**Folding mini camera quadcopter: product brief**

**Who and why**
- Travellers and hikers who want steady aerial pictures from something that fits a jacket pocket.
- We already make moulded, cast and wound components for cameras and hand tools. This is a finished product that retail brands can sell under their own labels, built mainly on lines and tooling like ours.

**Targets**
- Take-off mass under 250 g, the limit of the lightest legal class.
- 30 minutes of hover in still air, on 7.2 V at an average of 35 W.
- Full thrust of 1.6 N per rotor.
- Carries a 30 g accessory on its roof.
- Folded, without propeller blades: within 160 x 95 x 65 mm.
- Unfolds by hand with no loose parts, and holds both positions. No more than 2 N at the end of an arm.
- 12-megapixel stills. The picture stays level while the craft banks 30° and its heading wanders 15° either way. The view runs from straight down to 20° above the horizon.

**Must fit**
- Micro-USB B charging lead and microSD card.
- The battery is changed without tools.

**Conditions**
- Dry weather, 0 to 40 °C.
- The battery must pass the UN 38.3 transport tests.

**Volume and cost**
- 1,000,000 a year.
- Factory cost of €120 or less.

**Works and suppliers**
- We and our suppliers cover sheet-metal work, machining, plastics, rubber, casting, forging, powder metals, wire and fasteners, extrusion, heat treatment, finishing, electronics assembly and coil winding. Our plastics lines fill walls down to about 0.9 mm.

The designer's answer:

**Weight, lift and energy**

1. **Start from hover.** At 249 g each rotor lifts 0.249 × 9.81 / 4 = 0.61 N. Full thrust is 6.4 N in all, against 2.7 N for the craft with its accessory. Half an hour at 35 W takes 17.5 Wh.

2. **Use large rotors and fold them away.** Fixed arms inside a 95 mm width put 19.4 mm motor pods at most 75.6 mm apart, so rotors side by side could be 75 mm across at most. Ideal hover power falls as diameter grows: four such rotors need about 18 W before any blade or motor loss, and 121 mm rotors need about 11 W. I take the large ones, on arms that fold.

3. **Use two standard 18650 cells.** They hold 2.4 Ah × 7.2 V = 17.28 Wh and weigh 86 g. A pair of 21700 cells would add roughly 50 g. A custom pouch pack could save the weight of the cans, but I drew these first, as the cost aim favours a cell that many makers sell.

**Four arms beside one narrow body**

4. **Fold the front and rear arms differently.** If all four swung at one level, a front and a rear arm would lie side by side along each flank. Even without a pod, the second arm adds 2 × 8.4 mm to an 84 mm width, which breaks the limit. If the rear arms swung flat beneath the front ones, their blade screws at z 33.6 would run into the front hinge plates, whose undersides are at z 27.9. So the front arms swing back 110° about vertical pins. The rear arms roll 180° down and forward, which turns their rotors toward the ground.

5. **Set the rotors apart.** In plan, front and rear discs clear each other by about 4 mm, and the bells differ by 22 mm in height. The rear rotors lean outward 8°. That lifts the blade tips nearest the body by 60.5 × sin 8° = 8.4 mm, over the rear fairing they sweep across.

6. **Hold the front arms with a sprung cam.** A 16 N spring presses a ribbed follower into a grooved steel plate with 30° flanks. The groove lies 7° beyond the arm's stop, so the cam keeps pushing the arm against it. The holding torque is 16 × 2.95 × tan 30° = 27 N mm without friction. The front right and rear left rotors turn clockwise, seen from above, and the other two anticlockwise. Motor reaction then presses the front arms open, and only the 5 N mm from the rotor's 3° backward lean pulls against the cam. The other way round, 20 N mm of reaction at peak would join the lean and leave 27 − 20 − 5 = 2 N mm, so an arm could fold in flight. Braking reverses the reaction, so the controller limits it to 10 N mm, or 2.9 A: with the lean, that makes 15 N mm against the cam's 27. Plate, follower, spring and shaft form one cartridge, which keeps the spring's force in steel.

7. **Let thrust hold the rear arms open.** Full thrust acts 55 mm from the hinge axis: 1.6 × 55 = 88 N mm, or about 17 N on a stop lug at 5.3 mm radius. It presses the arm against its open stop, so the detent has only the arm's weight to carry. A saddle in the frame supports the inner end of the hinge barrel.

**Rotors**

8. **Drive the blades directly.** At 2,750 rpm/V a motor gives 3.47 N mm per ampere: 12 N mm at its rated 3.5 A and 20 at 5.8 A. Full thrust is estimated to need 15 N mm at 13,700 rpm, so it is for short bursts. The shaft runs in two 2 x 5 x 2.5 mm bearings. Gears would add mass and noise.

9. **Hinge each blade on a shouldered screw.** The 3 mm shoulder bears on the bell, so a tight screw leaves the blade free. Spinning throws the blades straight.

**Body, battery and boards**

10. **Let one frame carry everything.** Arms, tray, gimbal and main board fasten to a moulded middle frame. The shells close it, and the lower one also forms the rear feet. Shell walls are 0.9 mm, about the least our lines fill. PC-ABS suits these thin housings. The arms are PA6-GF30, because stiffness matters there.

11. **Put the pack in the middle and draw it out at the tail.** It is 39.2 mm wide and slides in a tunnel under the board tray. A moulded latch holds it behind a hinged door. The case is flame-retardant PC-ABS V0, with fish paper between the cells.

12. **Stack the boards round the pack.** The motor controller lies above it, close to the twelve motor leads. The satellite receiver is on top, under the roof. The main board is below, where its 2 W processor heats a cast sink behind the belly vents.

13. **Run the leads through the hinges.** In front they lie in a groove round the arm's knuckle. At the rear they pass through the stop lug, and a free bow in the body gives the length for 180°. An antenna sits in each front leg.

**A level picture**

14. **Turn the camera, not the image.** Cropping a 30° bank out of a fixed 4:3 picture leaves 0.65 of its width and height, so 12 megapixels become 5. I use a three-axis gimbal with ±20° pan, ±35° roll and −110° to +35° tilt. A 10 g camera 2 mm out of balance asks 0.2 N mm; each motor is rated at 2. Four hollow silicone dampers carry the gimbal. They are estimated to put its resonance at 30 to 40 Hz, well under the rotors' 141 Hz in hover.

**Making a million a year**

- Shells, frame, tray, arms, covers, blades and gimbal links: injection moulded. Slides form arm slots, hinge roots and side openings.
- Hinge plates, rear pivots and followers: metal injection moulded in stainless steel, because cams and flats come out of the mould.
- Hinge shafts, motor shafts, door pins and blade screws: cold headed. The motor shafts are also grooved, and both kinds of shaft are ground.
- Motor bases, bell caps, heat sink and camera back: die-cast aluminium. Only fits, threads and screw holes are machined.
- Flux rings: turned from tube. Battery tabs: stamped copper. Dampers: pressed silicone.
- Bought: cells, stators, magnets, bearings, gimbal motors, camera module, antennas, connectors, the other screws and clips.

**Assembly**

1. Build the motors, screw them into the arms, lay in the leads and bond the covers.
2. Slide the front arms into the frame and screw the hinge cartridges in from below.
3. Drop the rear hinge blocks in and screw the rear arms to their pivots.
4. Fit the tray with its controller, and solder the motor leads.
5. Hang the gimbal on its dampers and add the satellite module.
6. From below, fit the main board and heat sink, plug in the cables and clip on the bottom shell.
7. Push in the door pin, screw the top shell on from below, then add battery, door and blades.

For service, the bottom shell unclips to reach the sockets, and each blade comes off with one screw.

**Check against the brief**

- Under 250 g: **missed**. The pieces weigh 249 g; cables and glue add an estimated 4 g. Walls of 0.7 mm would save some 7 g, but need a better moulding line. Before release, the thin mouldings must be bought from a firm that has one: 249 + 4 − 7 = 246 g, to be weighed on a whole craft. The battery case's stepped seam and the damper seats are sized for 0.9 mm and have to be worked out anew, and a moulding trial has to show that the long shells fill.
- 30 minutes: **missed**. 17.28 Wh / 35 W = 29.6 minutes to a flat pack, with no landing reserve. Our least wall also makes the blades heavy. Before release, a pouch pack no heavier than this one must replace the cells and hold 17.5 Wh plus a landing reserve; its size, current and price have to be settled with a cell maker. Neither of these two changes is in the model yet: it still has the 18650 cells and the 0.9 mm shell walls.
- 7.2 V: met by two 3.6 V cells in series. Average of 35 W: to be tested.
- 1.6 N per rotor: to be tested. It needs about 6.8 V at the motor, so a nearly empty pack won't give it. The new pack must hold that voltage down to its landing reserve, or the stators and the 20 A supply must change.
- 30 g accessory: to be tested along with thrust. With it the lightened craft weighs 246 + 30 = 276 g, above the class limit: missed, unless the buyer, still to be asked, allows a heavier class.
- Folded size: met, about 137 x 84 x 61 mm against 160 x 95 x 65. The cams hold the folded rear arms 4° off their stops, which takes 4 mm of that height.
- Fold by hand, hold both positions, 2 N: no loose parts. Force is estimated at 0.6 to 1.2 N, varying with the grease; force, and holding at full thrust and in braking, are to be tested.
- 12 megapixels: met by the camera module. Camera angles: met, as a 30° bank with 15° of heading error takes 17° of pan, 30° of roll and −99° to +29° of tilt. Steadiness: to be tested.
- Micro-USB and microSD: the openings, 8.2 and 11.8 mm wide, pass the plug's metal tip and the card, but the sockets aren't in the model yet; their depth must be set before release. Tool-free battery change: met, with catches and latch worked by the fingers.
- 0 to 40 °C in dry weather: to be tested. The vents are open and nothing is sealed.
- UN 38.3: to be tested.
- 1,000,000 a year: not shown. The processes suit it; mould cavities and line capacity must be worked out before release.
- €120: not costed. Moulded structure and little machining serve it; a pouch pack and bought thin walls don't. It must be costed before release.
- Weakest structure: the rear hinge block, with its flange cut away for the leads. It is estimated to bear about 7 N at the pod, so a hard knock may break it. Before release it needs thicker rims or a metal block, sized for a knock that the buyer has yet to name.

design.py (build123d, millimetres) builds the pieces and their assembly, and ends with product, the parts list, where each made piece names the folder of its shop programs. Its other words: bodies: what moves as one, the first standing still; joins: how the copies of a body hold; joints: a tree, each at 0 in the pose drawn; stops: copies that meet at the end of a range; followers: pushed along until they touch; springs: their two ends; cables: drawn only; order: each copy with the way it comes from, and how far; show: about six seconds of the product at work; limbs: a latch, tab or flap that bends as part of its piece; yearly: how many are made in a year; spec: the ratings, loads, sizes and flows of such a product; drives: what moves each axis; tools: tool points with their payload; balances: it walks, flies, swims or balances. Part 1 of 4:

FILE: design.py
"""Folding mini camera quadcopter of the 249 g class. The nose points to +y; the origin lies on the floor, midway between the motors."""
import math
from functools import cache

from build123d import *


# ---------------------------------------------------------------- sizes: axes
FRONT_ROTOR, FRONT_CANT = (89, 62.3, 50), 3          # middle of the bell's top; it leans back
REAR_ROTOR, REAR_CANT = (83.7, -62.3, 28), 8         # it leans outward along its arm
FRONT_PIVOT, FRONT_SWEEP, FRONT_FOLD = (27.8, 36), 20.8, 110
REAR_PIVOT, REAR_SKEW, REAR_SWEEP, REAR_FOLD = (28.5, -29, 17), 27.7, -33.8, 180
FRONT_BLADES, REAR_BLADES = 128, 48.5                # where the right-hand blades point
PAN_Y, TILT_Y, LENS_Z = 65, 70.5, 18
DOOR_Y, DOOR_Z, DOOR_SWING, DOOR_PIN = -40, 43.3, 95, 1.2
DOOR_PIN_L, DOOR_PIN_HEAD, JAW_W = 30, (2, 0.5), 12

# ---------------------------------------------------------------- sizes: body
WALL = 0.9
FRAME_WALL, SEAM = 0.95, 0.1
BELLY_Z, SKIRT_Z, FLOOR_Z, WAIST_Z, SHOULDER_Z = 4.5, 11, 14.55, 24.6, 40.5
CROWN, BEVEL = 1.0, 16
ROOF = [(92, 18.4, 44.6), (68, 18.5, 47.2), (44, 18.7, 48.2), (20, 18.6, 48.4), (-4, 18.1, 48.0), (-28, 17.3, 46.8), (-56, 16.1, 43.8)]  # y, and x and z of the crease
# Outlines are right halves, nose first: x, y, corner radius.
CANOPY = {WAIST_Z: [(0, 88.3, 110), (19.0, 85.5, 2), (30.3, 71.5, 9), (33.7, 28.7, 1.8), (24.0, 18.4, 7), (21.9, -48.0, 1.8), (0, -51.7, 100)],
          50: [(0, 87.4, 110), (18.6, 84.7, 2), (29.5, 71.2, 9), (32.9, 29.2, 1.8), (22.4, 18.1, 7), (19.2, -42.4, 1.8), (0, -45.4, 90)]}
HEAD = {45.5: [(0, 87.6, 110), (18.7, 84.9, 2), (29.8, 71.2, 9), (33.3, 28.9, 1.8), (23.4, 18.4, 5), (23.3, 10, 0), (0, 10, 0)],
        32.5: [(0, 84.4, 110), (17.2, 81.8, 2), (28.3, 68.1, 9), (32.6, 29.1, 1.8), (23.1, 19.0, 5), (23.0, 10, 0), (0, 10, 0)],
        26: [(0, 82.0, 110), (15.5, 79.6, 2), (21.6, 66.0, 9), (22.8, 30.0, 1.8), (22.2, 22.0, 5), (22.1, 10, 0), (0, 10, 0)]}
CHIN = [(90, 39.1), (70, 30.8), (53, 25.7)]          # y, z of the nose's underside
HULL = {BELLY_Z: [(0, 58, 0), (19.8, 58, 0), (20.4, 18, 200), (19.6, -46.6, 2.4), (0, -49.8, 100)],
        WAIST_Z: [(0, 58, 0), (22.4, 58, 0), (24.0, 18, 200), (21.9, -48.0, 2.4), (0, -51.7, 100)]}
BAY_RAKE = [(42.5, BELLY_Z), (53.5, 26.5)]           # y, z of the gimbal bay's edge
BAY = [(0, 80.3, 0), (15, 80.3, 3), (20.6, 66, 12), (21.2, 46, 0), (0, 46, 0)]
HAUNCH = {WAIST_Z: [(18, -1, 0), (22.9, -1, 0), (22.9, -10.4, 10), (33.2, -22.6, 4), (31.8, -38.3, 3), (19.6, -49.2, 0), (18, -44, 0)],
          38: [(18, -1, 0), (21.9, -1, 0), (21.7, -10.6, 10), (32.4, -23.2, 4), (31.1, -36.0, 3), (19.4, -46.3, 0), (18, -43, 0)]}
HAUNCH_TOP = {y: [(15, 40, 0), (x - 1.5, 40, 0), (x, z, 5), (36, 27.2, 0), (36, 18, 0), (15, 18, 0)] for y, x, z in ((0, 22.75, 31.95), (-55, 20.2, 32.85))}   # x, z; it blends into the flank
TAIL, TAIL_BOW = [(-20, 51.3), (-45.25, 46.4, 6.5), (-55, 16.4), (-20, 16.4)], (24, 2.6, -2.1)   # y, z of the door's round shoulder; at this x it lies so far forward and down
SCOOP = {y: [(x - 1.85, 50), (x, z, 3.5), (30, 30.2), (30, 50)] for y, x, z in ((-35.8, 21.5, 33.25), (-50, 16.4, 35.1))}   # x, z of the hollow in the door's corner
HIP = {WAIST_Z - SEAM: [(17, -19, 0), (21.7, -19, 0), (31.75, -37.9, 1.5), (19.6, -49, 0), (17, -44, 0)],
       16: [(17, -19, 0), (21.6, -19, 0), (31.0, -36.7, 1.5), (19.0, -47.6, 0), (17, -44, 0)],
       10.2: [(17, -19, 0), (21.5, -19, 0), (28.9, -32.9, 1.5), (18.4, -43.5, 0), (17, -42, 0)]}
TOP_SEAM = [(106, 46.4), (71, 42.4), (69, SHOULDER_Z), (18.9, SHOULDER_Z), (17.5, WAIST_Z), (-60, WAIST_Z)]  # y, z
BELLY_SEAM = [(35, 2), (35, 7.5), (31, SKIRT_Z), (-60, SKIRT_Z)]
DOOR_FRONT, DOOR_HALF, DOOR_CHEEK_Z, DOOR_GAP = -35.6, 20.3, 32, 0.25
EYE = [(77.4, 41.9, 0.8), (70.2, 41.1, 1.2), (68.8, 34.2, 1), (71.8, 34.0, 0.8), (76.4, 37.4, 1)]  # y, z
EYE_INSERT = [(78, 42.3, 0.8), (69.6, 42.3, 1), (68.2, 33.8, 1), (72.1, 33.8, 1), (76.9, 37.1, 1)]
SIDE_VENT = (-25, 42, 13.4, 3.8)                     # y, z, length, height
SHELL_SCREWS = [(26, 52, 39), (24, -39.1, 25.6)]      # x, y, and z of the top shell's boss
VENT_RIB_Y = -33.5
SHELL_GRIP = 2.1                                     # of those screws, below the boss
BULKHEAD_Y, COLUMN = 27.4, (15.3, 30.2)
BOARD_BOSS = (14.5, -35.5)
CLIPS_Y, CLIP_X, CLIP_W, CLIP_Z = (23.5, -13), 19.6, 4, 16.5
CATCH_X, CATCH_W = 17, 3                             # the door's catches
FLOOR_WINDOWS = [(0, -28, 14, 16), (0, -7, 14, 20), (0, 15, 14, 18), (14.2, 12, 7.6, 15), (15.2, -26, 9.6, 12), (12.9, -4, 5, 14)]   # x, y, width, length
BELLY_VENTS_Y, BELLY_VENT = (16.3, 3.6, -9), (29, 3.4)
FLANK_SLOTS_Y, FLANK_SLOT = (12.5, -3), (14, 1.7, 7.9)   # length, height, z
SENSOR_Y, SENSOR_X = -23, 7.4
BUTTON, BUTTON_SIZE, BUTTON_PLAY, SWITCH_TRAVEL = (-9, 27), (11, 8), 0.25, 0.25
LAMPS_X, LAMP_HOLE, LAMP_PLAY = (0, 4.3, 8.6, 12.9), 1.3, 0.2
FOOT_X, TAIL_LIGHT = 15, (-43, 15, 6)                # y, width, length
USB_X, USB_W, CARD_X = -9, 8.2, 4.5
USB_FLARE = 0.4                                      # room above the board's underside for the flared mouth of the micro-USB B socket
PILOT_D, CLEAR_D, BOSS_D, HEAD_ROOM = 1.25, 1.8, 3.6, 3.4   # for 1.6 mm thread-forming screws

# ---------------------------------------------------------------- sizes: tray, boards, battery
TRAY_Z, TRAY_HALF, TRAY_REAR, APRON_Y = 35.35, 19.7, -35, 34.6
RIBBON_SLOT = (14.4, 2.6)                            # passes the tail of the gimbal's 45-way flat cable
TRAY_TOP = TRAY_Z + WALL
TRAY_EAR, LUG_X, FLANK_RIBS_Y, TRAY_NOTCHES_Y = (22.5, -24), 11.5, (16, 5), ((-20.5, -9), (6.8, 14.2), (17.8, 25.5))
ESC_Z, ESC_HALF, ESC_Y, PCB = 37.6, 17, (-38.3, -4.5), 0.8
MOTOR_PADS_X, DRIVERS_Y, PHASE_PADS = 15.6, (-15.2, -26.2), (-3.5, 0, 3.5)
ESC_SCREW, MIDDLE_SCREW_Y, GPS_SCREW = (14.2, -34.6), -8.6, (17, 12.5)
SPIGOT_D = 3.3                                       # of the tray's middle boss, through the controller board
GPS_DAMPERS = [(x, y) for y in (3, 22) for x in (14.3, -14.3)]
DAMPER_NECK, DAMPER_BODY, DAMPER_HOLE = WALL, 3, 3.4
DAMPER_D, DAMPER_WALL, DAMPER_SEAT = 7.2, 0.5, 4.2   # a hollow ball, and its seats on the plates
GPS_CARRIER_Z = ESC_Z + PCB
GPS_Z = GPS_CARRIER_Z + DAMPER_NECK + DAMPER_BODY
MAIN_Z, MAIN_HALF, MAIN_Y = SKIRT_Z, 17.3, (-46.6, 33)
# Sockets under the main board, with their mouths at its edges
SOCKET_X, POWER_SOCKET_Y, LINK_SOCKET_Y, SATELLITE_SOCKET_Y, CAMERA_SOCKET_Y, GIMBAL_SOCKET_Y, AERIAL_SOCKET = 14.8, -2.6, -7, 0.2, 14, 30.4, (10.5, 30.6)
ESC_LINK, ESC_POWER, GPS_SOCKET, COMPASS_Y, FEED_Y, PATCH_T = (-12.6, -7.2), (12.4, -7.4), (-3.6, 26.6), 46, 13.5, 2
SINK_BOSS, SOC_Y, SOC, RADIO_Y, RADIO = (15.3, -16.3), 6, 14, 21, (15, 13, 1.6)
CELL_D, CELL_L, CELL_X, CELL_Z, CELL_REAR = 18.4, 65, 9.35, 24.95, -39.5   # 18650 cells
PACK_R, PACK_Y, PACK_BOARD_Y, END_WALL = 10.25, (-45, 27.1), -43.7, 1.05
LATCH_W, LATCH_T, LATCH_ROOT, LATCH_Y, LATCH_BARB = 8, 1.7, -29, -43.8, 0.6   # 3.5 N at the lip
LATCH_LIP, GRIP_Y, HUMP = (-45.9, -5.5), -48.5, (9, -39.3)   # y, z under the latch's lip; end of lip and pinch tab; half width and front of the socket's hump

# ---------------------------------------------------------------- sizes: arms and hinges
POD_R, POD_RIM, POD_SEAT, POD_FLOOR = 9.7, 7.0, 9.5, 1.2      # depths below the bell's top
ARM_HALF, ARM_TOP, ARM_UNDER = 4.2, 43.6, (32.9, 34.8)
KNUCKLE_R, SLOT_Z, PAD_Z = 4.8, 32.8, 27.8
LEG_ANGLE, LEG_SHIFT, LEG_TOP, LEG_BLEND_Z = 34, -1.2, 41.6, 28
LEG = {LEG_TOP: (8.25, 13.0, 10.8), 0: (8.25, 12.6, 9.6)}    # inner and outer face from the pod's middle, width
REAR_HALF_HEIGHT, ROOT_R, ROOT_L, ROOT_SCREW, ROOT_SEAT = 5.85, 7.3, 10.8, 4.9, 4.2
REAR_PLAN = [(2.7, 0, 0), (2.7, -15, 5), (20.6, -48.4, 4), (24, -58, 0), (36, -48, 0), (28.6, -43.9, 4), (10.7, -10.5, 12), (10.7, 0, 0)]
CAM_D, CAM_FLATS, CAM_LIFT, HINGE_PIN, FOLLOWER_H, CAM_PLAY, LEAD_IN = 5.9, 4.8, 0.6, 2, 2, 0.1, 0.3
CAM_Z, PLATE_SCREW, PLATE_T, COLLAR, SHAFT_TOP = 32.3, 5.5, 0.8, (4.5, 0.5), 43   # the collar of the front shaft backs the spring
PLATE_TOP = PAD_Z + 0.1 + PLATE_T
CAM_LEAD, REAR_LEAD = 7, 4                           # degrees by which the cams would turn the open arms past their stops
SPRING_D, SPRING_WIRE, SPRING_COILS, SPRING_FITTED, SPRING_FREE = 4.6, 0.6, 2.5, 4.2, 6.2   # 16 N as fitted
PIVOT_HEAD, JOURNAL, BARREL_R, BARREL_END = (6.8, 3.6, 5), 2.0, 4.0, -9.3
FLANGE_X, STOP_R, STOP_W, STOP_ANGLE = (-1.3, -0.1), (4.3, 6.3), 5.6, 25   # the rear arm's stop lug
SADDLE = (-9.15, -7, 3)                              # under the barrel's inner end: from, to, half width
TOWER_X, TOWER_HALF = -5, (3.9, 4.1)                 # ties the barrel to the wedge: its face toward the flange, half width at foot and top
LEADS_R, LEADS_W = 5, 2.9                            # the leads' way through that lug

# ---------------------------------------------------------------- sizes: rotors
BELL_D, BELL_H, CAP_T, RING_T = 18, 6.7, 1.15, 0.6
STATOR_D, STATOR_Z, STATOR_TEETH, POLES = 14.8, (-5.9, -2.9), 9, 12
TUBE_D, BASE_D, BASE_T, MOTOR_PCD, BASE_HUB_R, BASE_SPOKE = 7, 16.4, 2.25, 12.2, 5.55, 3.8
PRESS = 0.02                                         # interference of the steel pins in metal
SHAFT_D, BEARING_D, BEARING_W, BEARINGS_Z = 2, 5, 2.5, (-4.5, -8.3)   # 2 x 5 x 2.5 miniature bearings
BLADE_PIVOT, BLADE_SEAT, HUB_D, HUB_H, SHOULDER_D = 5, 0.9, 6, 3.7, 3.0
# Blade stations of a 4.7 x 2.6 inch propeller: radius, leading edge, trailing edge, pitch angle, thickness
BLADE = [(6.6, 2.2, -2.2, 5, 1.9), (9, 4.0, -3.6, 12, 1.5), (13, 5.6, -5.3, 16, 1.15), (19, 6.3, -7.1, 18, 1.0), (27, 6.5, -8.0, 19, 0.95), (35, 6.3, -7.9, 16.5, 0.9),
         (43, 5.7, -6.8, 14, 0.9), (51, 4.9, -4.9, 11.5, 0.88), (56, 4.4, -3.2, 10.5, 0.88), (60.8, 3.9, -1.4, 10, 0.88)]
BLADE_Z, BLADE_CAMBER, BLADE_EDGE = 2.6, 0.045, 0.3  # height at the hub, camber over chord, thickness of the trailing edge
BLADE_LEAST, BLADE_NOSE, BLADE_TAIL = 0.88, 0.55, 1   # the mould fills no thinner wall, so nose and tail run out within these lengths

# ---------------------------------------------------------------- sizes: gimbal
GIMBAL_DAMPERS = [(11, 77.5), (-11, 77.5), (10, 32), (-10, 32)]
CARRIER_Z = TRAY_TOP + DAMPER_BODY
GM_D, GM_H, GM_KEY, GM_SCREW = 11.6, 5, (4, 3.2, 1.0), 3.6   # motor; its keyed boss: diameter, across flats, height
PAN_SEAT_Z, ROLL_SEAT_Y, TILT_SEAT_X = 42.6, 45.3, 16.1
CUP_D, CAMERA_HALF, CAMERA_Y = 13.6, 11.1, (-9.3, 9)
PAN_RANGE, ROLL_RANGE, TILT_RANGE = 20, 35, (-110, 35)
YOKE_HALF, YOKE_T = 5.4, 1.7
PAN_LUG, TILT_LUG = (7.6, 9.7, 2), (5.9, 7.1, 2)     # end stops: inner and outer radius, width
SENSOR_BOARD, PAD_T = (15, 12, -5.4), 0.7            # the camera's: width, height, y of its back; a thermal pad as squeezed


# ---------------------------------------------------------------- helpers
def tan(degrees):
    return math.tan(math.radians(degrees))


def polar(radius, degrees):
    return radius * math.cos(math.radians(degrees)), radius * math.sin(math.radians(degrees))


def whole(half):
    """A symmetric outline from its right half."""
    return half + [(-x, *rest) for x, *rest in half[-2:0:-1]]


def oblong(x, y, width, length, r=0):
    return [(x + i * width / 2, y + j * length / 2, r) for i, j in ((1, 1), (-1, 1), (-1, -1), (1, -1))]


def outline(points, z=0, inset=0, on=Plane.XY):
    """A closed wire through corners (x, y, radius), moved inward by inset."""
    spots, radii = [Vector(p[0], p[1]) for p in points], [p[2] if len(p) > 2 else 0 for p in points]
    n = len(spots)
    hand = math.copysign(1, sum(spots[k - 1].cross(spots[k]).Z for k in range(n)))
    marks = []
    for k, spot in enumerate(spots):
        come, go = (spot - spots[k - 1]).normalized(), (spots[(k + 1) % n] - spot).normalized()
        turn = math.atan2(come.cross(go).Z, come.dot(go))
        if abs(turn) < 1e-6:
            continue
        left = Vector(-come.Y - go.Y, come.X + go.X).normalized()
        spot = spot + left * (hand * inset / math.cos(turn / 2)) + Vector(0, 0, z)
        r = max(radii[k] - inset * hand * math.copysign(1, turn), 0.15) if radii[k] else 0
        run, sag = r * abs(math.tan(turn / 2)), math.copysign(r / math.cos(turn / 2) - r, turn)
        marks.append([on.from_local_coords(p) for p in ((spot - come * run, spot + left * sag, spot + go * run) if r else (spot,))])
    edges = []
    for mark, following in zip(marks, marks[1:] + marks[:1]):
        edges += [Edge.make_three_point_arc(*mark)] if len(mark) == 3 else []
        edges.append(Edge.make_line(mark[-1], following[0]))
    return Wire(edges)


def stack(*wires):
    return Solid.make_loft(list(wires), ruled=True)


def prism(points, z0, z1, draft=0, inset=0, on=Plane.XY):
    """An outline drawn out from z0 to z1; it narrows toward z1 by the draft."""
    if not draft:
        return Solid.extrude(Face(outline(points, z0, inset, on)), on.z_dir * (z1 - z0))
    return stack(outline(points, z0, inset, on), outline(points, z1, inset + abs(z1 - z0) * tan(draft), on))


def across(profile, x0=-60, x1=60, draft=0, inset=0):
    """A side profile (y, z) drawn out along x."""
    return prism(profile, x0, x1, draft, inset, Plane.YZ)


def along(section, y0, y1, draft=0, inset=0):
    """A cross-section (x, z) drawn out along y."""
    return prism(section, -y0, -y1, draft, inset, Plane.XZ)


def lengthwise(sections, inset=0):
    """Cross-sections {y: (x, z)} joined by ruled faces."""
    return stack(*(outline(section, -y, inset, Plane.XZ) for y, section in sections.items()))


def block(x0, x1, y0, y1, z0, z1):
    return Solid.make_box(x1 - x0, y1 - y0, z1 - z0, Plane((x0, y0, z0)))


def post(x, y, z0, z1, d, draft=0, on=Plane.XY):
    """A round boss or core pin of diameter d at z0; it narrows toward z1 by the draft."""
    foot, height = Plane(on.from_local_coords((x, y, z0)), on.x_dir, on.z_dir * math.copysign(1, z1 - z0)), abs(z1 - z0)
    return Solid.make_cone(d / 2, d / 2 - height * tan(draft), height, foot) if draft else Solid.make_cylinder(d / 2, height, foot)


def pilot(x, y, z0, z1):
    """The cored hole for a thread-forming screw."""
    return post(x, y, z0, z1, PILOT_D + 0.04, 0.55)


def turned(profile, on=Plane.XY):
    """A profile (radius, height, corner radius) revolved about the plane's normal."""
    return Solid.revolve(Face(outline(profile, on=Plane(on.origin, on.x_dir, -on.y_dir))), 360, Axis(on.origin, on.z_dir))


def strip(a, b, width, r=0):
    """The outline of a bar from a to b."""
    side = (Vector(b) - Vector(a)).normalized().cross(Vector(0, 0, width / 2))
    return [(*tuple(Vector(p) + side * k)[:2], r) for p, k in ((a, 1), (b, 1), (b, -1), (a, -1))]


def swept(inner, outer, faces, start, end, z0, z1, on=Plane.XY):
    """The arc in which a lug swings between two angles; faces: how far its two flanks lie from its radius."""
    flank = lambda angle, offset, radius: tuple(Vector(polar(radius, angle)) + Vector(polar(offset, angle + 90)))[:2]
    fan = [flank(start, faces[0], 1), flank(start, faces[0], 3 * outer), *(polar(3 * outer, start + (end - start) * k / 4) for k in (1, 2, 3)),
           flank(end, faces[1], 3 * outer), flank(end, faces[1], 1)]
    return common(prism(fan, z0, z1, on=on), turned([(inner, z0), (outer, z0), (outer, z1), (inner, z1)], on))


def pair(*shapes):
    return [copy for shape in shapes for copy in (shape, shape.mirror(Plane.YZ))]


def ring_of(shape, count, start=0):
    return [shape.rotate(Axis.Z, start + k * 360 / count) for k in range(count)]


def one(shapes):
    """The largest solid of a result."""
    return max(shapes.solids(), key=lambda solid: solid.volume)


def cut(*shapes):
    add(list(shapes), mode=Mode.SUBTRACT)


def keep(shape):
    add(shape, mode=Mode.INTERSECT)


def common(first, *others):
    for other in others:
        first = one(first & other)
    return first


def eased(solid, radius, where):
    """The solid with those of its edges rounded that pass the test."""
    return solid.fillet(radius, [edge for edge in solid.edges() if where(edge)])


def level(z):
    return lambda edge: all(abs(edge.position_at(t).Z - z) < 1e-4 for t in (0, 0.5, 1))


# ---------------------------------------------------------------- the body's skin; inset = WALL gives the room inside
@cache
def roof(inset=0):
    """All that lies under the crowned and bevelled top."""
    sections = []
    for y, x, z in ROOF:
        z, far = z - 1.07 * inset, 40
        half = [(0, z + 2 * CROWN, 0.42 * x * x / CROWN), (x, z, 1), (far, z - (far - x) * tan(BEVEL), 0), (far, 0, 0), (0, 0, 0)]
        sections.append(outline(whole(half), -y, on=Plane.XZ))
    return Solid.make_loft(sections)


def between(rings, z):
    """The outline at height z on the ruled wall through two outlines."""
    (z0, low), (z1, high) = sorted(rings.items())
    return [tuple(a + (b - a) * (z - z0) / (z1 - z0) for a, b in zip(p, q)) for p, q in zip(low, high)]


@cache
def canopy(inset=0):
    low = WAIST_Z - 3
    walls = stack(outline(whole(between(CANOPY, low)), low, inset), outline(whole(CANOPY[50]), 50, inset))
    body = common(walls, roof(inset))
    if inset:
        return body
    walls = [face for face in body.faces() if abs(face.normal_at().Z) < 0.5]
    return eased(body, 0.9, lambda e: min(e.position_at(t).Z for t in (0, 1)) > 40 and any(e in face.edges() for face in walls))


@cache
def haunch(inset=0):
    """The right-hand fairing over the rear hinge."""
    body = common(stack(*(outline(between(HAUNCH, z), z, inset) for z in (WAIST_Z - 3, 38))), lengthwise(HAUNCH_TOP, inset))
    if inset:
        return body
    top = [face for face in body.faces() if face.normal_at().Z > 0.5 and face.center().Z < 37.5]
    walls = [face for face in body.faces() if abs(face.normal_at().Z) < 0.25 and face.center().X > 22.9]
    return eased(body, 1.1, lambda e: all(any(e in face.edges() for face in faces) for faces in (top, walls)))


@cache
def hull(inset=0):
    low, high = BELLY_Z + inset, PLATE_TOP + 0.1
    body = stack(outline(whole(between(HULL, low)), low, inset), outline(whole(between(HULL, high)), high, inset))
    return eased(body, 1.9 - inset, lambda e: level(low)(e) and e.center().Y < 55)


@cache
def head(inset=0, with_chin=True):
    """The nose and the shoulders."""
    lift = {45.5: 0, 32.5: 0.4, 26: 1}
    body = stack(*(outline(whole(half), z + inset * lift[z], inset * (1.04 - 0.6 * (z == 26))) for z, half in HEAD.items()))
    chin = [(y, z + 1.07 * inset) for y, z in CHIN]
    return one(body.cut(across([*chin, (chin[-1][0], 20), (90, 20)]))) if with_chin else body


def hip(inset=0):
    """The right-hand housing of the rear hinge."""
    return stack(*(outline(points, z + (z < 11) * inset * 2.1 + (z > 20) * inset, inset) for z, points in HIP.items()))


def under_top_seam(gap=0):
    return across([(y + gap, z - gap) for y, z in TOP_SEAM] + [(-60, -5), (TOP_SEAM[0][0] + gap, -5)])


def under_belly_seam(gap=0):
    return across([(y - gap, z - gap) for y, z in BELLY_SEAM] + [(-60, -5), (BELLY_SEAM[0][0] - gap, -5)])


def before_bay():
    (y0, z0), (y1, z1) = BAY_RAKE
    return across([(y0 - (y1 - y0) / 4, z0 - (z1 - z0) / 4), (y1, z1), (y1, 29), (60, 29), (60, -1)])


def battery_way(gap=0):
    return along(whole([(0, 40), (DOOR_HALF - 0.25, 40), (DOOR_HALF, WAIST_Z), (DOOR_HALF - 1.2, FLOOR_Z), (0, FLOOR_Z)]), -59, -42, inset=gap)


def doorway(gap=0):
    cheeks = across([(DOOR_FRONT + 0.15, 55), (DOOR_FRONT - 0.25, DOOR_CHEEK_Z, 4.6), (-60, DOOR_CHEEK_Z), (-60, 55)], inset=gap)
    flanks = prism(whole([(0, -30), (22.5, -30), (21.4, -61), (0, -61)]), 56, 30, 1, gap)
    return one(common(cheeks, flanks).fuse(battery_way(gap)))


# ---------------------------------------------------------------- top shell
def side_vent(x0=17, x1=26, inset=0):
    y, z, length, height = SIDE_VENT
    return across([(y + length / 2, z + height / 2 + 0.3, 0.6), (y - length / 2 + 0.8, z + height / 2 - 0.3, 1.4),
                   (y - length / 2, z - height / 2 - 0.3, 0.8), (y + length / 2 - 0.4, z - height / 2 + 0.3, 1.2)], x0, x1, inset=inset)


def door_bevel():
    """Under the roof's rear edge, where the door's front edge dips as it opens."""
    return common(roof(0.3).rotate(Axis((0, DOOR_FRONT, 46.6), (1, 0, 0)), -42), block(-18, 18, DOOR_FRONT - 1, DOOR_FRONT + 1.6, 42, 55))


@cache
def make_top_shell():
    with BuildPart() as shell:
        add([canopy(), *pair(haunch())])
        cut(canopy(WALL), *pair(haunch(WALL)))
        cut(under_top_seam(), doorway(), *pair(side_vent()))
        cut(door_bevel())
        add(pair(common(prism(oblong(20.2, VENT_RIB_Y, 5.4, 1.3), 48, 32.8, 0.6), canopy(WALL / 2))))   # where a folded front pod may be pressed on
        for x, y, z in SHELL_SCREWS:
            inside = canopy(WALL / 2) if y > 0 else haunch(WALL / 2)
            add(pair(common(post(x, y, z, 50, BOSS_D, -1), inside)))
            cut(*pair(pilot(x, y, z, z + 4.4)))
    return shell.part


# ---------------------------------------------------------------- middle frame
FRONT_HINGE = Plane((*FRONT_PIVOT, 0), (*polar(1, FRONT_SWEEP), 0), (0, 0, 1))     # x runs along the right front arm
REAR_HINGE = Plane(REAR_PIVOT, (*polar(1, REAR_SKEW), 0), (0, 0, 1))               # x is the right rear hinge's axis
REAR_FACE = Plane(REAR_PIVOT, REAR_HINGE.y_dir, REAR_HINGE.x_dir)
PLATE_OUTLINE = oblong(0, 0, 7, 16.4, 3.4)


def shoulder_core(inset=0):
    """Where the frame stays solid round the right front hinge; a buttress backs the arm's stop, and a bead runs aft along the rim."""
    return prism([(22.2, 43.6, 1), (22.2, 14, 0), (21.1, -22, 0), (40, -22, 0), (40, 50.2, 0), (29.5, 50.2, 0), (27.8, 43.6, 1)], FLOOR_Z, 46, 0.6, inset)


def arm_slot():
    """The right front arm's slot: its front and inner walls are the arm's two stops."""
    x, y = FRONT_PIVOT
    stop = [tuple(FRONT_HINGE.from_local_coords((u, ARM_HALF - 0.1)))[:2] for u in (3.6, 24)]
    inner = x - ARM_HALF + 0.2
    plan = prism([stop[1], stop[0], (x + 1.4, y + 5.0), (21, y + 4.6), (21, y - 4.4), (inner - 0.3, y - 4.6), (inner, y - 12), (inner + 0.1, 15), (stop[1][0], 15)], 30, 43)
    return common(plan, across(oblong(30, (SLOT_Z + SHOULDER_Z) / 2, 60, SHOULDER_Z - SLOT_Z), 60, 20, 0.55, -0.33))


def eye_window(x0=21.5, x1=33):
    return across(EYE, x0, x1)


def bay_opening(top):
    return prism(whole(BAY), 22, top, 0.7, -0.07)


def board_room(top=FLOOR_Z - WALL):
    return prism(whole([(0, 34, 0), (19.7, 34, 0), (19.9, 18, 0), (19.2, -46.2, 1.5), (0, -49.3, 100)]), 8, top)


def shell_screw_wells():
    return pair(*(post(x, y, 5, z - SHELL_GRIP, HEAD_ROOM + (z - 6) * 0.02, 0.55) for x, y, z in SHELL_SCREWS))


def plate_recess():
    x, y = FRONT_PIVOT
    return prism([(x + u, y + v, r) for u, v, r in PLATE_OUTLINE], PAD_Z - 1.2, PLATE_TOP, inset=-0.1)


def plate_holes():
    x, y = FRONT_PIVOT
    return [post(x, y, PAD_Z, SLOT_Z + 1, CAM_D + 0.2, 0.55), *(pilot(x, y + k * PLATE_SCREW, PAD_Z + PLATE_T, SLOT_Z - 0.6 * k) for k in (1, -1))]


def cradle(inset=0):
    """The notch that takes the barrel of the right rear hinge; behind the flange it is wider, for the leads to swing round the barrel."""
    r = BARREL_R + 0.1
    notch = prism([(-r - 0.15, 9), (-r, -r, r - 0.1), (r, -r, r - 0.1), (r + 0.15, 9)], BARREL_END - 1.3, 0, inset=inset, on=REAR_FACE)
    return [notch, prism([(-5.9, 9), (-5.75, -r + 0.1, 3.2), (0, -r + 0.1), (0, 1), (5.3, 1, 0.5), (5.4, 9)], -4.8, 0, inset=inset, on=REAR_FACE)]


def hinge_barrel():
    """Of the right rear hinge block, about the hinge's axis."""
    return post(0, 0, FLANGE_X[0], BARREL_END, 2 * BARREL_R + 0.1, 0.6, Plane.YZ)


def saddle():
    """Thrust presses the barrel's inner end on it, so that the block's flange isn't bent."""
    x0, x1, half = SADDLE
    return one(prism(oblong((x0 + x1) / 2, 0, x1 - x0, 2 * half), -5.2, -3.4, 0.6).cut(hinge_barrel())).moved(REAR_HINGE.location)


@cache
def make_middle_frame():
    x, y = FRONT_PIVOT
    with BuildPart() as frame:
        add([one(hull().cut(before_bay())), head(), *pair(hip())])
        add(pair(prism([(22, 47, 0), (30.7, 46, 2), (32.55, 29.2, 2), (22, 18.2, 0)], 32.5, PLATE_TOP, 1), block(22, 23.8, 16, 24, 24, 41)))
        rooms = [hull(FRAME_WALL).cut(block(-30, 30, -60, BULKHEAD_Y + WALL, 0, FLOOR_Z)), head(FRAME_WALL), block(-23, 23, 10, BULKHEAD_Y + 0.5, 23, 42)]
        cut(*(solid for room in rooms for solid in room.cut(*pair(shoulder_core())).solids()), *pair(hip(FRAME_WALL)))
        keep(under_top_seam(SEAM))
        cut(common(under_belly_seam(), prism(whole(between(HULL, SKIRT_Z)), 0, 12, inset=-0.15)), board_room())
        cut(bay_opening(38), battery_way(), *pair(eye_window()))
        cut(along(oblong(USB_X, MAIN_Z, USB_W, 2 * USB_FLARE), -55, -46))
        # bulkhead with the columns for tray and main board
        wall = across([(BULKHEAD_Y - 0.15, FLOOR_Z - WALL), (BULKHEAD_Y + 1.45, FLOOR_Z - WALL), (BULKHEAD_Y + 1.25, TRAY_Z), (BULKHEAD_Y + 0.05, TRAY_Z)], -22.9, 22.9)
        add(one((wall & hull(WALL / 2)).fuse(wall & block(-23, 23, 0, 40, 27, 40))))
        cx, cy = COLUMN
        column = [(cx - 0.8, BULKHEAD_Y + 0.3, 0), (cx + 0.8, BULKHEAD_Y + 0.3, 0), (cx + 2, cy - 1, 1), (cx + 2, cy + 2, 1.9), (cx - 2, cy + 2, 1.9), (cx - 2, cy - 1, 1)]
        add(pair(prism(column, MAIN_Z + PCB, TRAY_Z, 0.6)))
        cut(*pair(pilot(*COLUMN, TRAY_Z, TRAY_Z - 4), pilot(*COLUMN, MAIN_Z + PCB, MAIN_Z + 5.5)))
        cut(*pair(along([(17.2, 37), (17.4, 32.6, 1), (21.9, 32.6, 1), (22.1, 37)], 26, 33)))        # notches for the motor leads
        for spot in (BOARD_BOSS, SINK_BOSS):
            add(pair(post(*spot, MAIN_Z + PCB, FLOOR_Z + 0.5, BOSS_D)))
            cut(*pair(post(*spot, MAIN_Z, 16, PILOT_D)))
        cut(along([(-11.6, 37), (-11, 17, 4), (11, 17, 4), (11.6, 37)], 26, 30))                    # for the cooling air; the pack bears on either side
        # front hinges: slot, ribbed top plate, seat of the hinge plate
        plate = [(22.7, 43.2, 0.5), (22.7, 23, 0.5), (26.0, 23, 0), (31.6, 29.4, 1), (30.7, 43.2, 0.5)]
        add(pair(prism(plate, SHOULDER_Z - 0.5, SHOULDER_Z + 1.4)))
        ribs = [post(x, y, SHOULDER_Z, 43, 4.2), *(post(x, y + k * PLATE_SCREW, SHOULDER_Z, 42.6, 3.2) for k in (1, -1))]
        ribs += [prism(strip(a, b, 1), SHOULDER_Z, 42.5) for a, b in (((22.9, y), (31, y)), ((x, y - 5), (x, y + 5)), ((23.4, 23.5), (23.4, 42.8)), ((23.4, 25), (x, y - PLATE_SCREW)))]
        add(pair(*ribs))
        cut(*pair(arm_slot(), plate_recess(), *plate_holes(), post(x, y, SLOT_Z, 44, HINGE_PIN + 0.1)))
        cut(*pair(*(post(x, y + k * PLATE_SCREW, 43, SHOULDER_Z + 1.4, PILOT_D) for k in (1, -1))))
        # rear hinges: cradle for the barrel, boss for block and tray
        add(pair(common(post(*TRAY_EAR, WAIST_Z, 11.5, BOSS_D, -0.6), one(hip(0.3).fuse(block(19, 23.5, -28, -20, 11.5, 26))))))
        cut(*pair(*cradle(), pilot(*TRAY_EAR, WAIST_Z, WAIST_Z - 5)))
        # tubes for the top shell's screws
        for (sx, sy, z), top, skin, outward in zip(SHELL_SCREWS, (0, 1), (head(0.3), hip(0.3)), (6, -49)):
            tube = prism([(-2.75, -2.75, 2.7), (9, -2.75, 0), (9, 2.75, 0), (-2.75, 2.75, 2.7)], z - top - 0.1 * top, 9, -0.6, on=Plane((sx, sy, 0), (*polar(1, outward), 0), (0, 0, 1)))
            add(pair(common(tube, skin), post(sx, sy, z - top - 1, z - top, 4.4)))
            cut(*pair(post(sx, sy, 5, z, CLEAR_D)))
        cut(*shell_screw_wells())
        # tabs for the gimbal's front dampers
        dx, dy = GIMBAL_DAMPERS[0]
        add(pair(prism([(dx - 2.8, 81.6, 0), (dx - 2.8, dy - 2.8, 2.7), (dx + 2.8, dy - 2.8, 2.7), (dx + 2.8, 81.6, 0)], TRAY_Z, TRAY_TOP)))
        cut(*pair(post(dx, dy, TRAY_Z - 1, TRAY_TOP + 1, DAMPER_HOLE)))
        add(pair(prism(oblong(19.65, -45.8, 1.7, 1.6), FLOOR_Z - 0.3, 18, 0.6)))                  # the shut door bears on these
        # windows in the floor: clips, door catches, battery latch, cables, cooling air
        add(pair(*(common(prism(oblong(CLIP_X + 1.3, cy, 2.4, CLIP_W + 0.6), FLOOR_Z - WALL, CLIP_Z), hull(WALL / 2)) for cy in CLIPS_Y)))
        windows = [oblong(CLIP_X - 0.9, cy, 2, CLIP_W + 0.6) for cy in CLIPS_Y] + [oblong(CATCH_X, -39.2, CATCH_W + 0.7, 2.2), oblong(17.9, -3.35, 2.4, 12.5, 0.5)]
        cut(*pair(*(prism(w, FLOOR_Z - WALL - 0.5, 17) for w in windows)), prism(oblong(0, LATCH_Y + 1.4, LATCH_W + 1, 3.2), 12, 16))
        cut(*(prism(oblong(k * x, y, width, length, 2), 13, 15) for x, y, width, length in FLOOR_WINDOWS for k in ((1, -1) if x else (1,))))
        add(pair(saddle()))
    return frame.part


# ---------------------------------------------------------------- bottom shell
def flank_slots():
    length, height, z = FLANK_SLOT
    return [across(oblong(y, z, length, height, 0.8), 18.8, 40) for y in FLANK_SLOTS_Y]


def ports(inset=0):
    """Notches for a micro-USB B plug and a microSD card."""
    return [along(oblong(USB_X, MAIN_Z - 0.6, USB_W, 5, 0.8), -55, -46, inset=inset), along(oblong(CARD_X, MAIN_Z, 11.8, 4.2, 0.4), -55, -46, inset=inset)]


def vent_scoop(y, grow=0):
    width, length = BELLY_VENT
    side = across([(y - length / 2 - grow, BELLY_Z - 1), (y - length / 2 - grow, BELLY_Z + 1 + grow), (y + length / 2, BELLY_Z + 1 + grow), (y + length / 2 + 10, BELLY_Z - 1 + grow), (y + length / 2 + 10, BELLY_Z - 1.5)])
    return common(side, prism(oblong(0, y + 5, width + 2 * grow, length + 10 + 2 * grow, 1.6 + grow), 2, 9))


def foot(inset=0):
    side = across([(-31.8, 7), (-42, 0, 1.5), (-45.8, 0, 1.2), (-46.9, 7)], inset=inset)
    return common(side, prism(oblong(FOOT_X, -42, 4.9, 30), 7, -1, 7, inset))


@cache
def make_bottom_shell():
    with BuildPart() as shell:
        add([hull(), *pair(foot())])
        cut(hull(WALL))
        cut(*pair(foot(WALL)))
        keep(under_belly_seam(SEAM))
        for y in BELLY_VENTS_Y:
            add(common(vent_scoop(y, WALL), block(-20, 20, y - 5, y + 7.5, BELLY_Z + 0.3, 9)))
        cut(*(vent_scoop(y) for y in BELLY_VENTS_Y))
        cut(*(prism(oblong(0, y + 0.05, BELLY_VENT[0] - 0.2, BELLY_VENT[1] - 0.1, 1.5), 3, 9) for y in BELLY_VENTS_Y))
        cut(*pair(*flank_slots()))
        for x, d in ((SENSOR_X, 6.2), (0, 3), (-SENSOR_X, 6.2)):
            cut(turned([(0, 4), (d / 2 + 0.9, 4), (d / 2, BELLY_Z + 0.4), (d / 2, 7), (0, 7)], Plane((x, SENSOR_Y, 0))))
        cut(prism(oblong(*BUTTON, *BUTTON_SIZE, 3.6), 3, 7, inset=-0.15), *(post(x, BUTTON[1], 3, 7, LAMP_HOLE) for x in LAMPS_X))
        cut(prism(oblong(0, *TAIL_LIGHT, 1.2), 3, 7, inset=-0.05))
        cut(*ports())
        for y in CLIPS_Y:
            x, z, rim = CLIP_X, CLIP_Z + 0.03, SKIRT_Z - SEAM
            hook = [(x - 1.15, 5), (x - 0.95, z + 1.8), (x - 0.05, z + 1.8), (x + 0.5, z + 0.4), (x + 0.5, z), (x, z), (x, rim), (x + 1.3, rim), (x + 0.3, 6)]
            add(pair(common(along(hook, -60, 60), prism(oblong(x, y, 8, CLIP_W + 0.2), 5, 20, 0.6))))
    return shell.part


# ---------------------------------------------------------------- battery door
@cache
def door_skin(inset=0):
    """The canopy's end, with its round shoulder and the hollow in each corner."""
    x, ahead, down = TAIL_BOW
    shoulder = Solid.make_loft([outline(TAIL, k * x, inset, Plane.YZ).moved(Pos(0, ahead * k * k, down * k * k)) for k in (-1, 0, 1)])
    return one(common(canopy(inset), shoulder).cut(*pair(lengthwise(SCOOP, -inset))))


@cache
def make_battery_door():
    with BuildPart() as door:
        add(one(common(door_skin(), block(-30, 30, -60, -30, WAIST_Z, 55)).cut(door_skin(WALL))))
        add(common(one(hull().cut(hull(WALL))), block(-30, 30, -60, -30, 10, WAIST_Z)))
        keep(doorway(DOOR_GAP))
        cut(*pair(prism([(8, DOOR_FRONT - 0.2), (24, DOOR_FRONT - 0.9), (24, DOOR_FRONT + 1), (8, DOOR_FRONT + 1)], 30, 55)))   # its corners swing past the shell
        lug = across([(DOOR_Y + 1.5, 48), (DOOR_Y + 1.5, DOOR_Z - 2, 1), (-50, DOOR_Z - 2.3), (-50, 48)])
        add(pair(common(lug, along(oblong(LUG_X - 1.2, 44, 2.1, 10), -47, -38, 0.7), door_skin(WALL / 2))))
        add(common(lug, along(oblong(LUG_X + 4, 44, 1.3, 10), -47, -38, 0.7), door_skin(WALL / 2)))   # keeps the pin's head in
        rib = common(across([(-55, 16.5), (PACK_Y[0] - 0.5, 16.5), (PACK_Y[0] - 0.5, 35.8), (-42.5, 38.5), (-42.5, 42), (-55, 42)]), along(oblong(LUG_X - 1.2, 30, 1.3, 40), -52, -42, 0.6))
        add(pair(common(rib, door_skin(WALL / 2), block(0, 30, -60, -30, WAIST_Z, 55)), common(rib, hull(WALL / 2), block(0, 30, -60, -30, 10, WAIST_Z))))
        cut(along(oblong(0, FLOOR_Z, 10, 2.6, 0.6), -55, -46))                                 # for a fingernail
        # the lugs' forks carry the pin; a leaf between them springs over it and keeps it there
        mouth, jaw = ([(DOOR_Y + y, DOOR_Z + z) for y, z in corners] for corners in (
            ((0, 0.57), (1.6, 0.7), (1.6, -0.7), (0, -0.57)), ((-8, -0.26), (0.75, -0.36), (1.5, -0.8), (1.5, -1.45), (-8, -1.55))))
        cut(across(mouth, -LUG_X, LUG_X))
        add(common(across(jaw), along(oblong(0, DOOR_Z, JAW_W, 8), -48, -38, 0.7), door_skin(WALL / 2)))
        cut(post(DOOR_Y, DOOR_Z, -LUG_X, LUG_X, DOOR_PIN, on=Plane.YZ))
        z = FLOOR_Z + DOOR_GAP
        catch = [(-47.4, z), (-40.35, z - 0.07), (-39.95, z - 0.8), (-39.4, z - 0.8), (-38.4, z), (-38.4, z + 0.91), (-47.4, z + 1)]
        add(pair(common(across(catch), along(oblong(CATCH_X, z, CATCH_W, 6), -48, -38, 0.6))))
    return door.part


def make_door_pin():
    with BuildPart() as pin:
        add([post(0, 0, 0, -DOOR_PIN_L, DOOR_PIN), post(0, 0, 0, DOOR_PIN_HEAD[1], DOOR_PIN_HEAD[0])])
    return pin.part

# ---------------------------------------------------------------- board tray
def tunnel(grow=0, y0=-60, y1=40):
    half, top = TRAY_HALF + grow, TRAY_Z + grow
    return along([(half + 0.2, 20), (half, top, 5.2 + grow), (-half, top, 5.2 + grow), (-half - 0.2, 20)], y0, y1)


def tray_notches():
    return pair(*(across([(y0, 20), (y0 + 0.5, 31, 1.5), (y1 - 0.5, 31, 1.5), (y1, 20)], 18, 22) for y0, y1 in TRAY_NOTCHES_Y))


@cache
def make_board_tray():
    ear_z = WAIST_Z + 1
    with BuildPart() as tray:
        add(common(tunnel(WALL), across([(TRAY_REAR - 0.15, ear_z), (TRAY_REAR, 38), (BULKHEAD_Y - 0.55, 38), (BULKHEAD_Y - 0.4, ear_z)])))
        add(pair(post(*ESC_SCREW, 34, ESC_Z, BOSS_D + 0.6), post(*GPS_SCREW, GPS_CARRIER_Z, 31, BOSS_D, -1), prism(oblong(LUG_X + 1.3, -37.5, 6.2, 8, 1), TRAY_Z, ESC_Z - 0.2, 0.6)))
        add([post(0, MIDDLE_SCREW_Y, TRAY_Z, ESC_Z, SPIGOT_D + 1.4), post(0, MIDDLE_SCREW_Y, ESC_Z, GPS_CARRIER_Z - 0.1, SPIGOT_D)])
        add(post(ESC_POWER[0] + 2, ESC_POWER[1] + 1, TRAY_Z, ESC_Z, 2))                        # takes the push on the power socket
        add(pair(prism(oblong(TRAY_EAR[0] - 0.4, TRAY_EAR[1], 4.6, 4.6, 1), ear_z, ear_z + WALL)))
        for y in FLANK_RIBS_Y:                                                                 # they back the top shell against a hand's grip
            add(pair(common(prism(oblong(22.2, y, 4, 1.1), ear_z, 30, 0.6), canopy(WALL + 0.15))))
        cut(tunnel(), *tray_notches())
        pack = post(CELL_X, CELL_Z, -60, 60, 2 * PACK_R + 0.7, on=Plane.XZ)
        beam = common(prism(oblong(16.2, -23.5, 2.2, 22.6), TRAY_TOP, 30, 0.6), tunnel(WALL / 2))     # beside the pack's shoulders
        add(pair(one(beam.cut(pack)), one(post(*ESC_SCREW, TRAY_TOP, 31, BOSS_D + 0.5, 1).cut(pack))))
        dx, dy = GIMBAL_DAMPERS[2]
        add(prism(whole([(0, APRON_Y + 1.4, 0), (17.9, APRON_Y + 1.4, 0), (17.9, 28, 0), (14, 25, 0), (0, 25, 0)]), TRAY_Z, TRAY_TOP))
        add(prism(oblong(0, APRON_Y + 0.65, 35.8, 1.5), TRAY_Z, 7.4, 0.55))                    # the apron closes the gimbal's bay
        lug = [(DOOR_Y + 1.5, TRAY_TOP), (DOOR_Y + 1.5, DOOR_Z + 1.6, 1.5), (DOOR_Y - 1.6, DOOR_Z + 1.6, 1.5), (DOOR_Y - 1.5, TRAY_TOP)]
        add(pair(common(across(lug), prism(oblong(LUG_X + 1.2, DOOR_Y, 2.5, 6), TRAY_TOP, 46, 0.6))))
        cut(post(DOOR_Y, DOOR_Z, -20, 20, DOOR_PIN + 0.1, on=Plane.YZ))
        cut(*pair(post(*ESC_SCREW, 30, 40, PILOT_D), post(*GPS_SCREW, 40, 30, PILOT_D), post(*TRAY_EAR, 20, 30, CLEAR_D), post(*COLUMN, 30, 40, CLEAR_D), post(dx, dy, 30, 40, DAMPER_HOLE)))
        cut(post(0, MIDDLE_SCREW_Y, 30, 40, PILOT_D), prism(oblong(0, 10, 27, 29, 3), 30, 40), prism(oblong(0, -21.5, 26, 19, 3), 30, 40))
        cut(*pair(block(17.3, 25, TRAY_REAR - 1, -27, 20, 40)))                                # the rear motors' leads climb here
        cut(block(-6.6, 6.6, -45, -33.5, 30, 40), prism(oblong(0, 31.6, *RIBBON_SLOT, 1), 30, 40))     # for the battery plug and the gimbal's cables
        cheek = [(HUMP[0] + 0.05, -37, 0), (HUMP[0] + 0.05, -41.9, 0), (HUMP[0] + 0.95, -43.4, 0), (HUMP[0] + 2, -43.4, 0.4), (HUMP[0] + 2, -37, 0)]
        add(pair(prism(cheek, TRAY_Z, ESC_Z - 0.3)))                                           # they centre the pack before the blades meet
    return tray.part


# ---------------------------------------------------------------- small pieces of the body
@cache
def make_nose_insert_right():
    """Follows the inside of the cheek, behind the window."""
    with BuildPart() as insert:
        add(common(across(EYE_INSERT, 15, 35), head(FRAME_WALL + 0.04)))
        cut(head(FRAME_WALL + 1.1, False))
    return insert.part


def make_nose_insert_left():
    with BuildPart() as insert:
        add(make_nose_insert_right().mirror(Plane.YZ))
    return insert.part


# ---------------------------------------------------------------- where the rotors stand
def rotor_plane(centre, cant, lean, heading):
    """On the bell's top: z along the shaft, which leans toward lean; x toward heading."""
    up = Vector(*polar(math.sin(math.radians(cant)), lean), math.cos(math.radians(cant)))
    ahead = Vector(*polar(1, heading), 0)
    return Plane(centre, ahead - up * ahead.dot(up), up)


def within(frame, plane):
    """A plane in the coordinates of a frame."""
    return Plane(frame.location.inverse() * plane.location)


FRONT_MOTOR = rotor_plane(FRONT_ROTOR, FRONT_CANT, -90, FRONT_SWEEP)      # x points outward along the arm
REAR_MOTOR = rotor_plane(REAR_ROTOR, REAR_CANT, REAR_SWEEP, REAR_SWEEP)
FRONT_SEAT, REAR_SEAT = within(FRONT_HINGE, FRONT_MOTOR), within(REAR_HINGE, REAR_MOTOR)
FRONT_POD, REAR_POD = (tuple(seat.from_local_coords((0, 0, -8.4)))[:2] for seat in (FRONT_SEAT, REAR_SEAT))
MOTOR_SCREWS = [polar(MOTOR_PCD / 2, a) for a in (0, 120, 240)]
LEG_FRAME = Plane((*FRONT_POD, 0), (*polar(1, LEG_ANGLE), 0), (0, 0, 1))   # x points from the pod to the leg
LEG_FACE = Plane(LEG_FRAME.from_local_coords((LEG[0][0], LEG_SHIFT, 0)), LEG_FRAME.y_dir, LEG_FRAME.x_dir)   # on the leg's inner face; y up, z into the leg
LEG_COVER = (16.4, 8, 30)                            # height of its middle, width, length
ARM_COVER = [(9.4, 34.3, 0.5), (55.4, 35.8, 1), (55.4, 42.6, 1), (20.4, 42.6, 1), (17.4, 38.7, 1), (9.4, 38.7, 0.5)]
ARM_DRAFT, CAP_Z = 2, 33.8
ARM_FACE = Plane((0, -ARM_HALF + ARM_TOP * tan(ARM_DRAFT), 0), (1, 0, 0), (0, -1, -tan(ARM_DRAFT)))   # on the front arm's rear face; y up


def slab(seat, depth0, depth1, d=34):
    return post(0, 0, -depth0, -depth1, d, on=seat)


def motor_recess(seat, pod):
    """The pod's cup for the motor's base."""
    z = seat.origin.Z
    return common(post(*pod, z - 4, z - 13, BASE_D + 1.1, 1), slab(seat, 2, POD_SEAT))


def motor_screw_holes(seat):
    spots = [seat.from_local_coords((*spot, -POD_SEAT - POD_FLOOR / 2)) for spot in MOTOR_SCREWS]
    middle = seat.from_local_coords((0, 0, -POD_SEAT))
    return [post(p.X, p.Y, p.Z - 1.2, p.Z + 1.2, 1.95) for p in spots] + [post(middle.X, middle.Y, middle.Z - 0.25, middle.Z + 1, 5)]


def keyed(d, flats, z0, z1, on=Plane.XY, angle=0, draft=0):
    """A round bar with two flats; its long side lies at the angle."""
    return common(post(0, 0, z0, z1, d, draft, on), prism(strip(polar(-d, angle), polar(d, angle), flats), z0, z1, draft, on=on))


def follower_bore(mouth, floor, on=Plane.XY, angle=0):
    """Keys a cam follower, and leads it in."""
    d, flats, inward = CAM_D + CAM_PLAY, CAM_FLATS + CAM_PLAY, math.copysign(LEAD_IN, floor - mouth)
    return [keyed(d, flats, mouth, floor, on, angle), keyed(d + 4 * LEAD_IN, flats + 4 * LEAD_IN, mouth - inward, mouth + inward, on, angle, 45)]


def root_step():
    """Above the front arm's root, where it passes under the top shell."""
    foot = Plane((8.3, ARM_HALF, 0), (1, -0.955, 0), (0, 0, 1))
    return prism([(-30, SHOULDER_Z - 0.1), (0, SHOULDER_Z - 0.1), (2.2, 46), (-30, 46)], -12, 26, on=Plane(foot.origin, foot.y_dir, foot.x_dir))


def root_pocket():
    return prism([(3.2, 2.9, 0.4), (4.6, -2.9, 0.4), (12.2, -2.9, 0.4), (6.2, 2.9, 0.4)], SHOULDER_Z, SHOULDER_Z - 1.3)


def front_channel():
    """The hollow of the front arm, the cover's rebate, and the groove for the leads round the knuckle."""
    groove = along(oblong(3, 36.55, 18, 3.5), -6, -1.2, 0.6).cut(post(0, 0, 30, 42, 2 * KNUCKLE_R - 1.8))
    rebate = common(along(ARM_COVER, -6, 0, inset=-0.05), post(30, 38, 3, -0.9, 80, on=ARM_FACE))
    return [along(ARM_COVER, -5, 2.9, 0.6, 0.35), along(oblong(7.6, 36.55, 6.6, 3.2, 0.4), -2, 2.8, 0.6), rebate, *groove.solids()]


def pod_cellar():
    """Under the front pod's floor: screw heads and leads, closed by the cap."""
    x, y = FRONT_POD
    room = one(post(x, y, CAP_Z - 1, 42, 16.4, 1).fuse(block(x - 13, x - 5, -1.6, 1.6, CAP_Z - 1, 42)))
    return [common(room, slab(FRONT_SEAT, POD_SEAT + POD_FLOOR, 25, 40)), cap_shape(CAP_Z - 1, CAP_Z + 0.9, 0.05)]


def cap_shape(z0, z1, grow=0):
    x, y = FRONT_POD
    disc = post(x, y, z0, z1, 16.9 + 2 * grow).cut(block(8.0 + grow, 12, -9, 9, 20, 50).moved(LEG_FRAME.location))
    return one(one(disc).fuse(prism(oblong(x - 9.4, 0, 8, 4, 0.8), z0, z1, inset=-grow)))


def leg_lid(z0, z1, grow=0, on=Plane.XY):
    middle, width, length = LEG_COVER
    return stack(*(outline(oblong(0, middle, width - 2 * z * tan(LEG_ANGLE + 1.5), length - 0.12 * z, 0.7), z, -grow, on) for z in (z0, z1)))


def leg_hollow():
    """The antenna's pocket and the cover's rebate; their sides lean, as their core draws along the arm."""
    pocket = stack(outline(oblong(0, LEG_COVER[0], 6.2, 28.6, 0.5), 0.8, on=LEG_FACE), outline(oblong(-0.95, LEG_COVER[0], 4.2, 28.3, 0.5), 3.5, on=LEG_FACE))
    return [pocket, leg_lid(-0.6, 0.9, 0.05, LEG_FACE)]


def leg_pocket():
    return [prism(oblong(10.75, LEG_SHIFT, 2.5, 6.8, 0.7), 44, 35, 1, -0.1, LEG_FRAME), prism(oblong(10.7, LEG_SHIFT, 1.0, 3, 0.2), 36, 32.4, on=LEG_FRAME)]


def lead_hole(seat, depth, aside=0):
    """In the pod's floor, on the side of the arm."""
    middle = seat.from_local_coords((-6, aside, -POD_SEAT))
    return prism(oblong(0, 0, 3.2, 3.4, 1), 1, -depth, on=Plane(middle, (seat.x_dir.X, seat.x_dir.Y, 0), (0, 0, 1)))


def arm_mark(on, at):
    return prism(oblong(at, 0.3, 0.8, 5, 0.35), -0.2, 1, on=on)


def leg_blend(web):
    """The pod's wall runs down into the leg on either side."""
    top, outer = CAP_Z + 0.7, POD_R + 0.03 - (44 - CAP_Z - 0.7) * tan(ARM_DRAFT)
    wall = post(*FRONT_POD, top, LEG_BLEND_Z, 2 * outer, 0.6).fuse(prism(web, top, LEG_BLEND_Z, ARM_DRAFT, (LEG_TOP + 0.9 - top) * tan(ARM_DRAFT) + 0.02, LEG_FRAME))
    slope = along([(3.6, top), (8.6, LEG_BLEND_Z + 0.5), (12, LEG_BLEND_Z + 0.5), (12, top)], -12, 12).moved(LEG_FRAME.location)
    return common(one(wall), slope).cut(post(*FRONT_POD, top + 1, 25, 17, -0.6), block(0, 9.5, LEG_SHIFT - 4.2, LEG_SHIFT + 4.2, 20, 40).moved(LEG_FRAME.location)).solids()


def front_arm(marked):
    """The right front arm about its hinge; x runs along it."""
    x, y = FRONT_POD
    plan = [(0, ARM_HALF, 0), (0, -ARM_HALF - 0.5, 0), (4, -ARM_HALF - 0.5, 4), (7, -ARM_HALF, 6), (x - 8.2, -ARM_HALF, 5), (x - 2.5, y - 8.3, 0), (x - 2.5, y + 6.5, 0), (x - 6.5, y + 6.5, 0), (x - 10.6, ARM_HALF, 3)]
    under = along([(-6, ARM_UNDER[0]), (5, ARM_UNDER[0]), (x - 12, ARM_UNDER[1], 30), (x, CAP_Z + 0.3), (x, 25), (-6, 25)], -15, 15)
    beam = one(prism(plan, ARM_TOP, 31, ARM_DRAFT).cut(under))
    sides = lambda e: 0.1 < e.position_at(0.5).X < x - 2.6 and abs(e.tangent_at(0.5).X) > 0.3 and abs(e.tangent_at(0.5).Z) < 0.3 and e.position_at(0.5).Y < y + 6.4
    beam = eased(beam, 0.8, sides)
    sections = [outline([(LEG[z][1], LEG_SHIFT + k * LEG[z][2] / 2, 1.8) for k in (-1, 1)] + [(LEG[z][0], LEG_SHIFT + k * LEG[z][2] / 2, 0.5) for k in (1, -1)], z, on=LEG_FRAME) for z in LEG]
    leg = eased(stack(*sections), 0.45, lambda e: level(0)(e) or level(LEG_TOP)(e))
    web = [(11, LEG_SHIFT + 5.1, 0), (7.7, LEG_SHIFT + 5.7, 3), (4, 8, 0), (1, -9.3, 0), (7.6, LEG_SHIFT - 5.6, 8), (11, LEG_SHIFT - 5.1, 0)]
    with BuildPart() as arm:
        add([beam, post(0, 0, SLOT_Z + 0.1, SHOULDER_Z - 0.1, 2 * KNUCKLE_R - 0.2, -0.6)])
        add(eased(post(x, y, 44, CAP_Z, 2 * POD_R + 0.1, ARM_DRAFT), 0.6, level(CAP_Z)))
        add([leg, prism(web, LEG_TOP + 0.9, CAP_Z + 0.5, ARM_DRAFT, on=LEG_FRAME), *leg_blend(web)])
        cut(turned([(0, -POD_RIM), (POD_R + 0.4, -POD_RIM), (POD_R + 3, -POD_RIM + 2.2), (0, 0)], FRONT_SEAT), root_step())
        cut(motor_recess(FRONT_SEAT, FRONT_POD), *pod_cellar(), *motor_screw_holes(FRONT_SEAT), lead_hole(FRONT_SEAT, 2))
        cut(*front_channel(), *leg_hollow(), *leg_pocket(), root_pocket())
        ceiling = COLLAR_Z + COLLAR[1] + 0.2
        cut(*follower_bore(SLOT_Z + 0.1, ceiling), post(0, 0, 30, 42, HINGE_PIN + 0.1))
        if marked:
            cut(arm_mark(Plane.XY.offset(ARM_TOP), x - 13.6))
    return arm.part


def mirrored(part, plane=Plane.XZ):
    with BuildPart() as other:
        add(part.mirror(plane))
    return other.part


@cache
def make_front_arm_right():
    return front_arm(True)


@cache
def make_front_arm_left():
    return mirrored(front_arm(False))


@cache
def make_front_cover_right():
    """Lies in the plane of the arm's rear face."""
    with BuildPart() as cover:
        add(prism(ARM_COVER, 0, -0.85))
        for u, z0, z1 in ((25, 35.6, 41.9), (50, 36.4, 41.9)):                                 # locating ribs
            add(prism(oblong(u, (z0 + z1) / 2, 0.9, z1 - z0, 0.3), -0.85, -1.9))
    return cover.part


def make_front_cover_left():
    return mirrored(make_front_cover_right())


@cache
def make_leg_cover():
    """Lies in the plane of the leg's inner face."""
    bulge = across([(1.9, 0.1), (2.6, -1.2, 0.6), (9.6, -1.2, 1), (12.4, 0.1)], -3.4, 3.4)
    with BuildPart() as cover:
        add([leg_lid(0, 0.85), bulge])
        cut(across([(2.9, 1), (3.3, -0.35), (9.3, -0.35), (11.9, 1)], -2.5, 2.5), prism(oblong(0, 30, 1.5, 8, 0.6), -1, 2))
    return cover.part
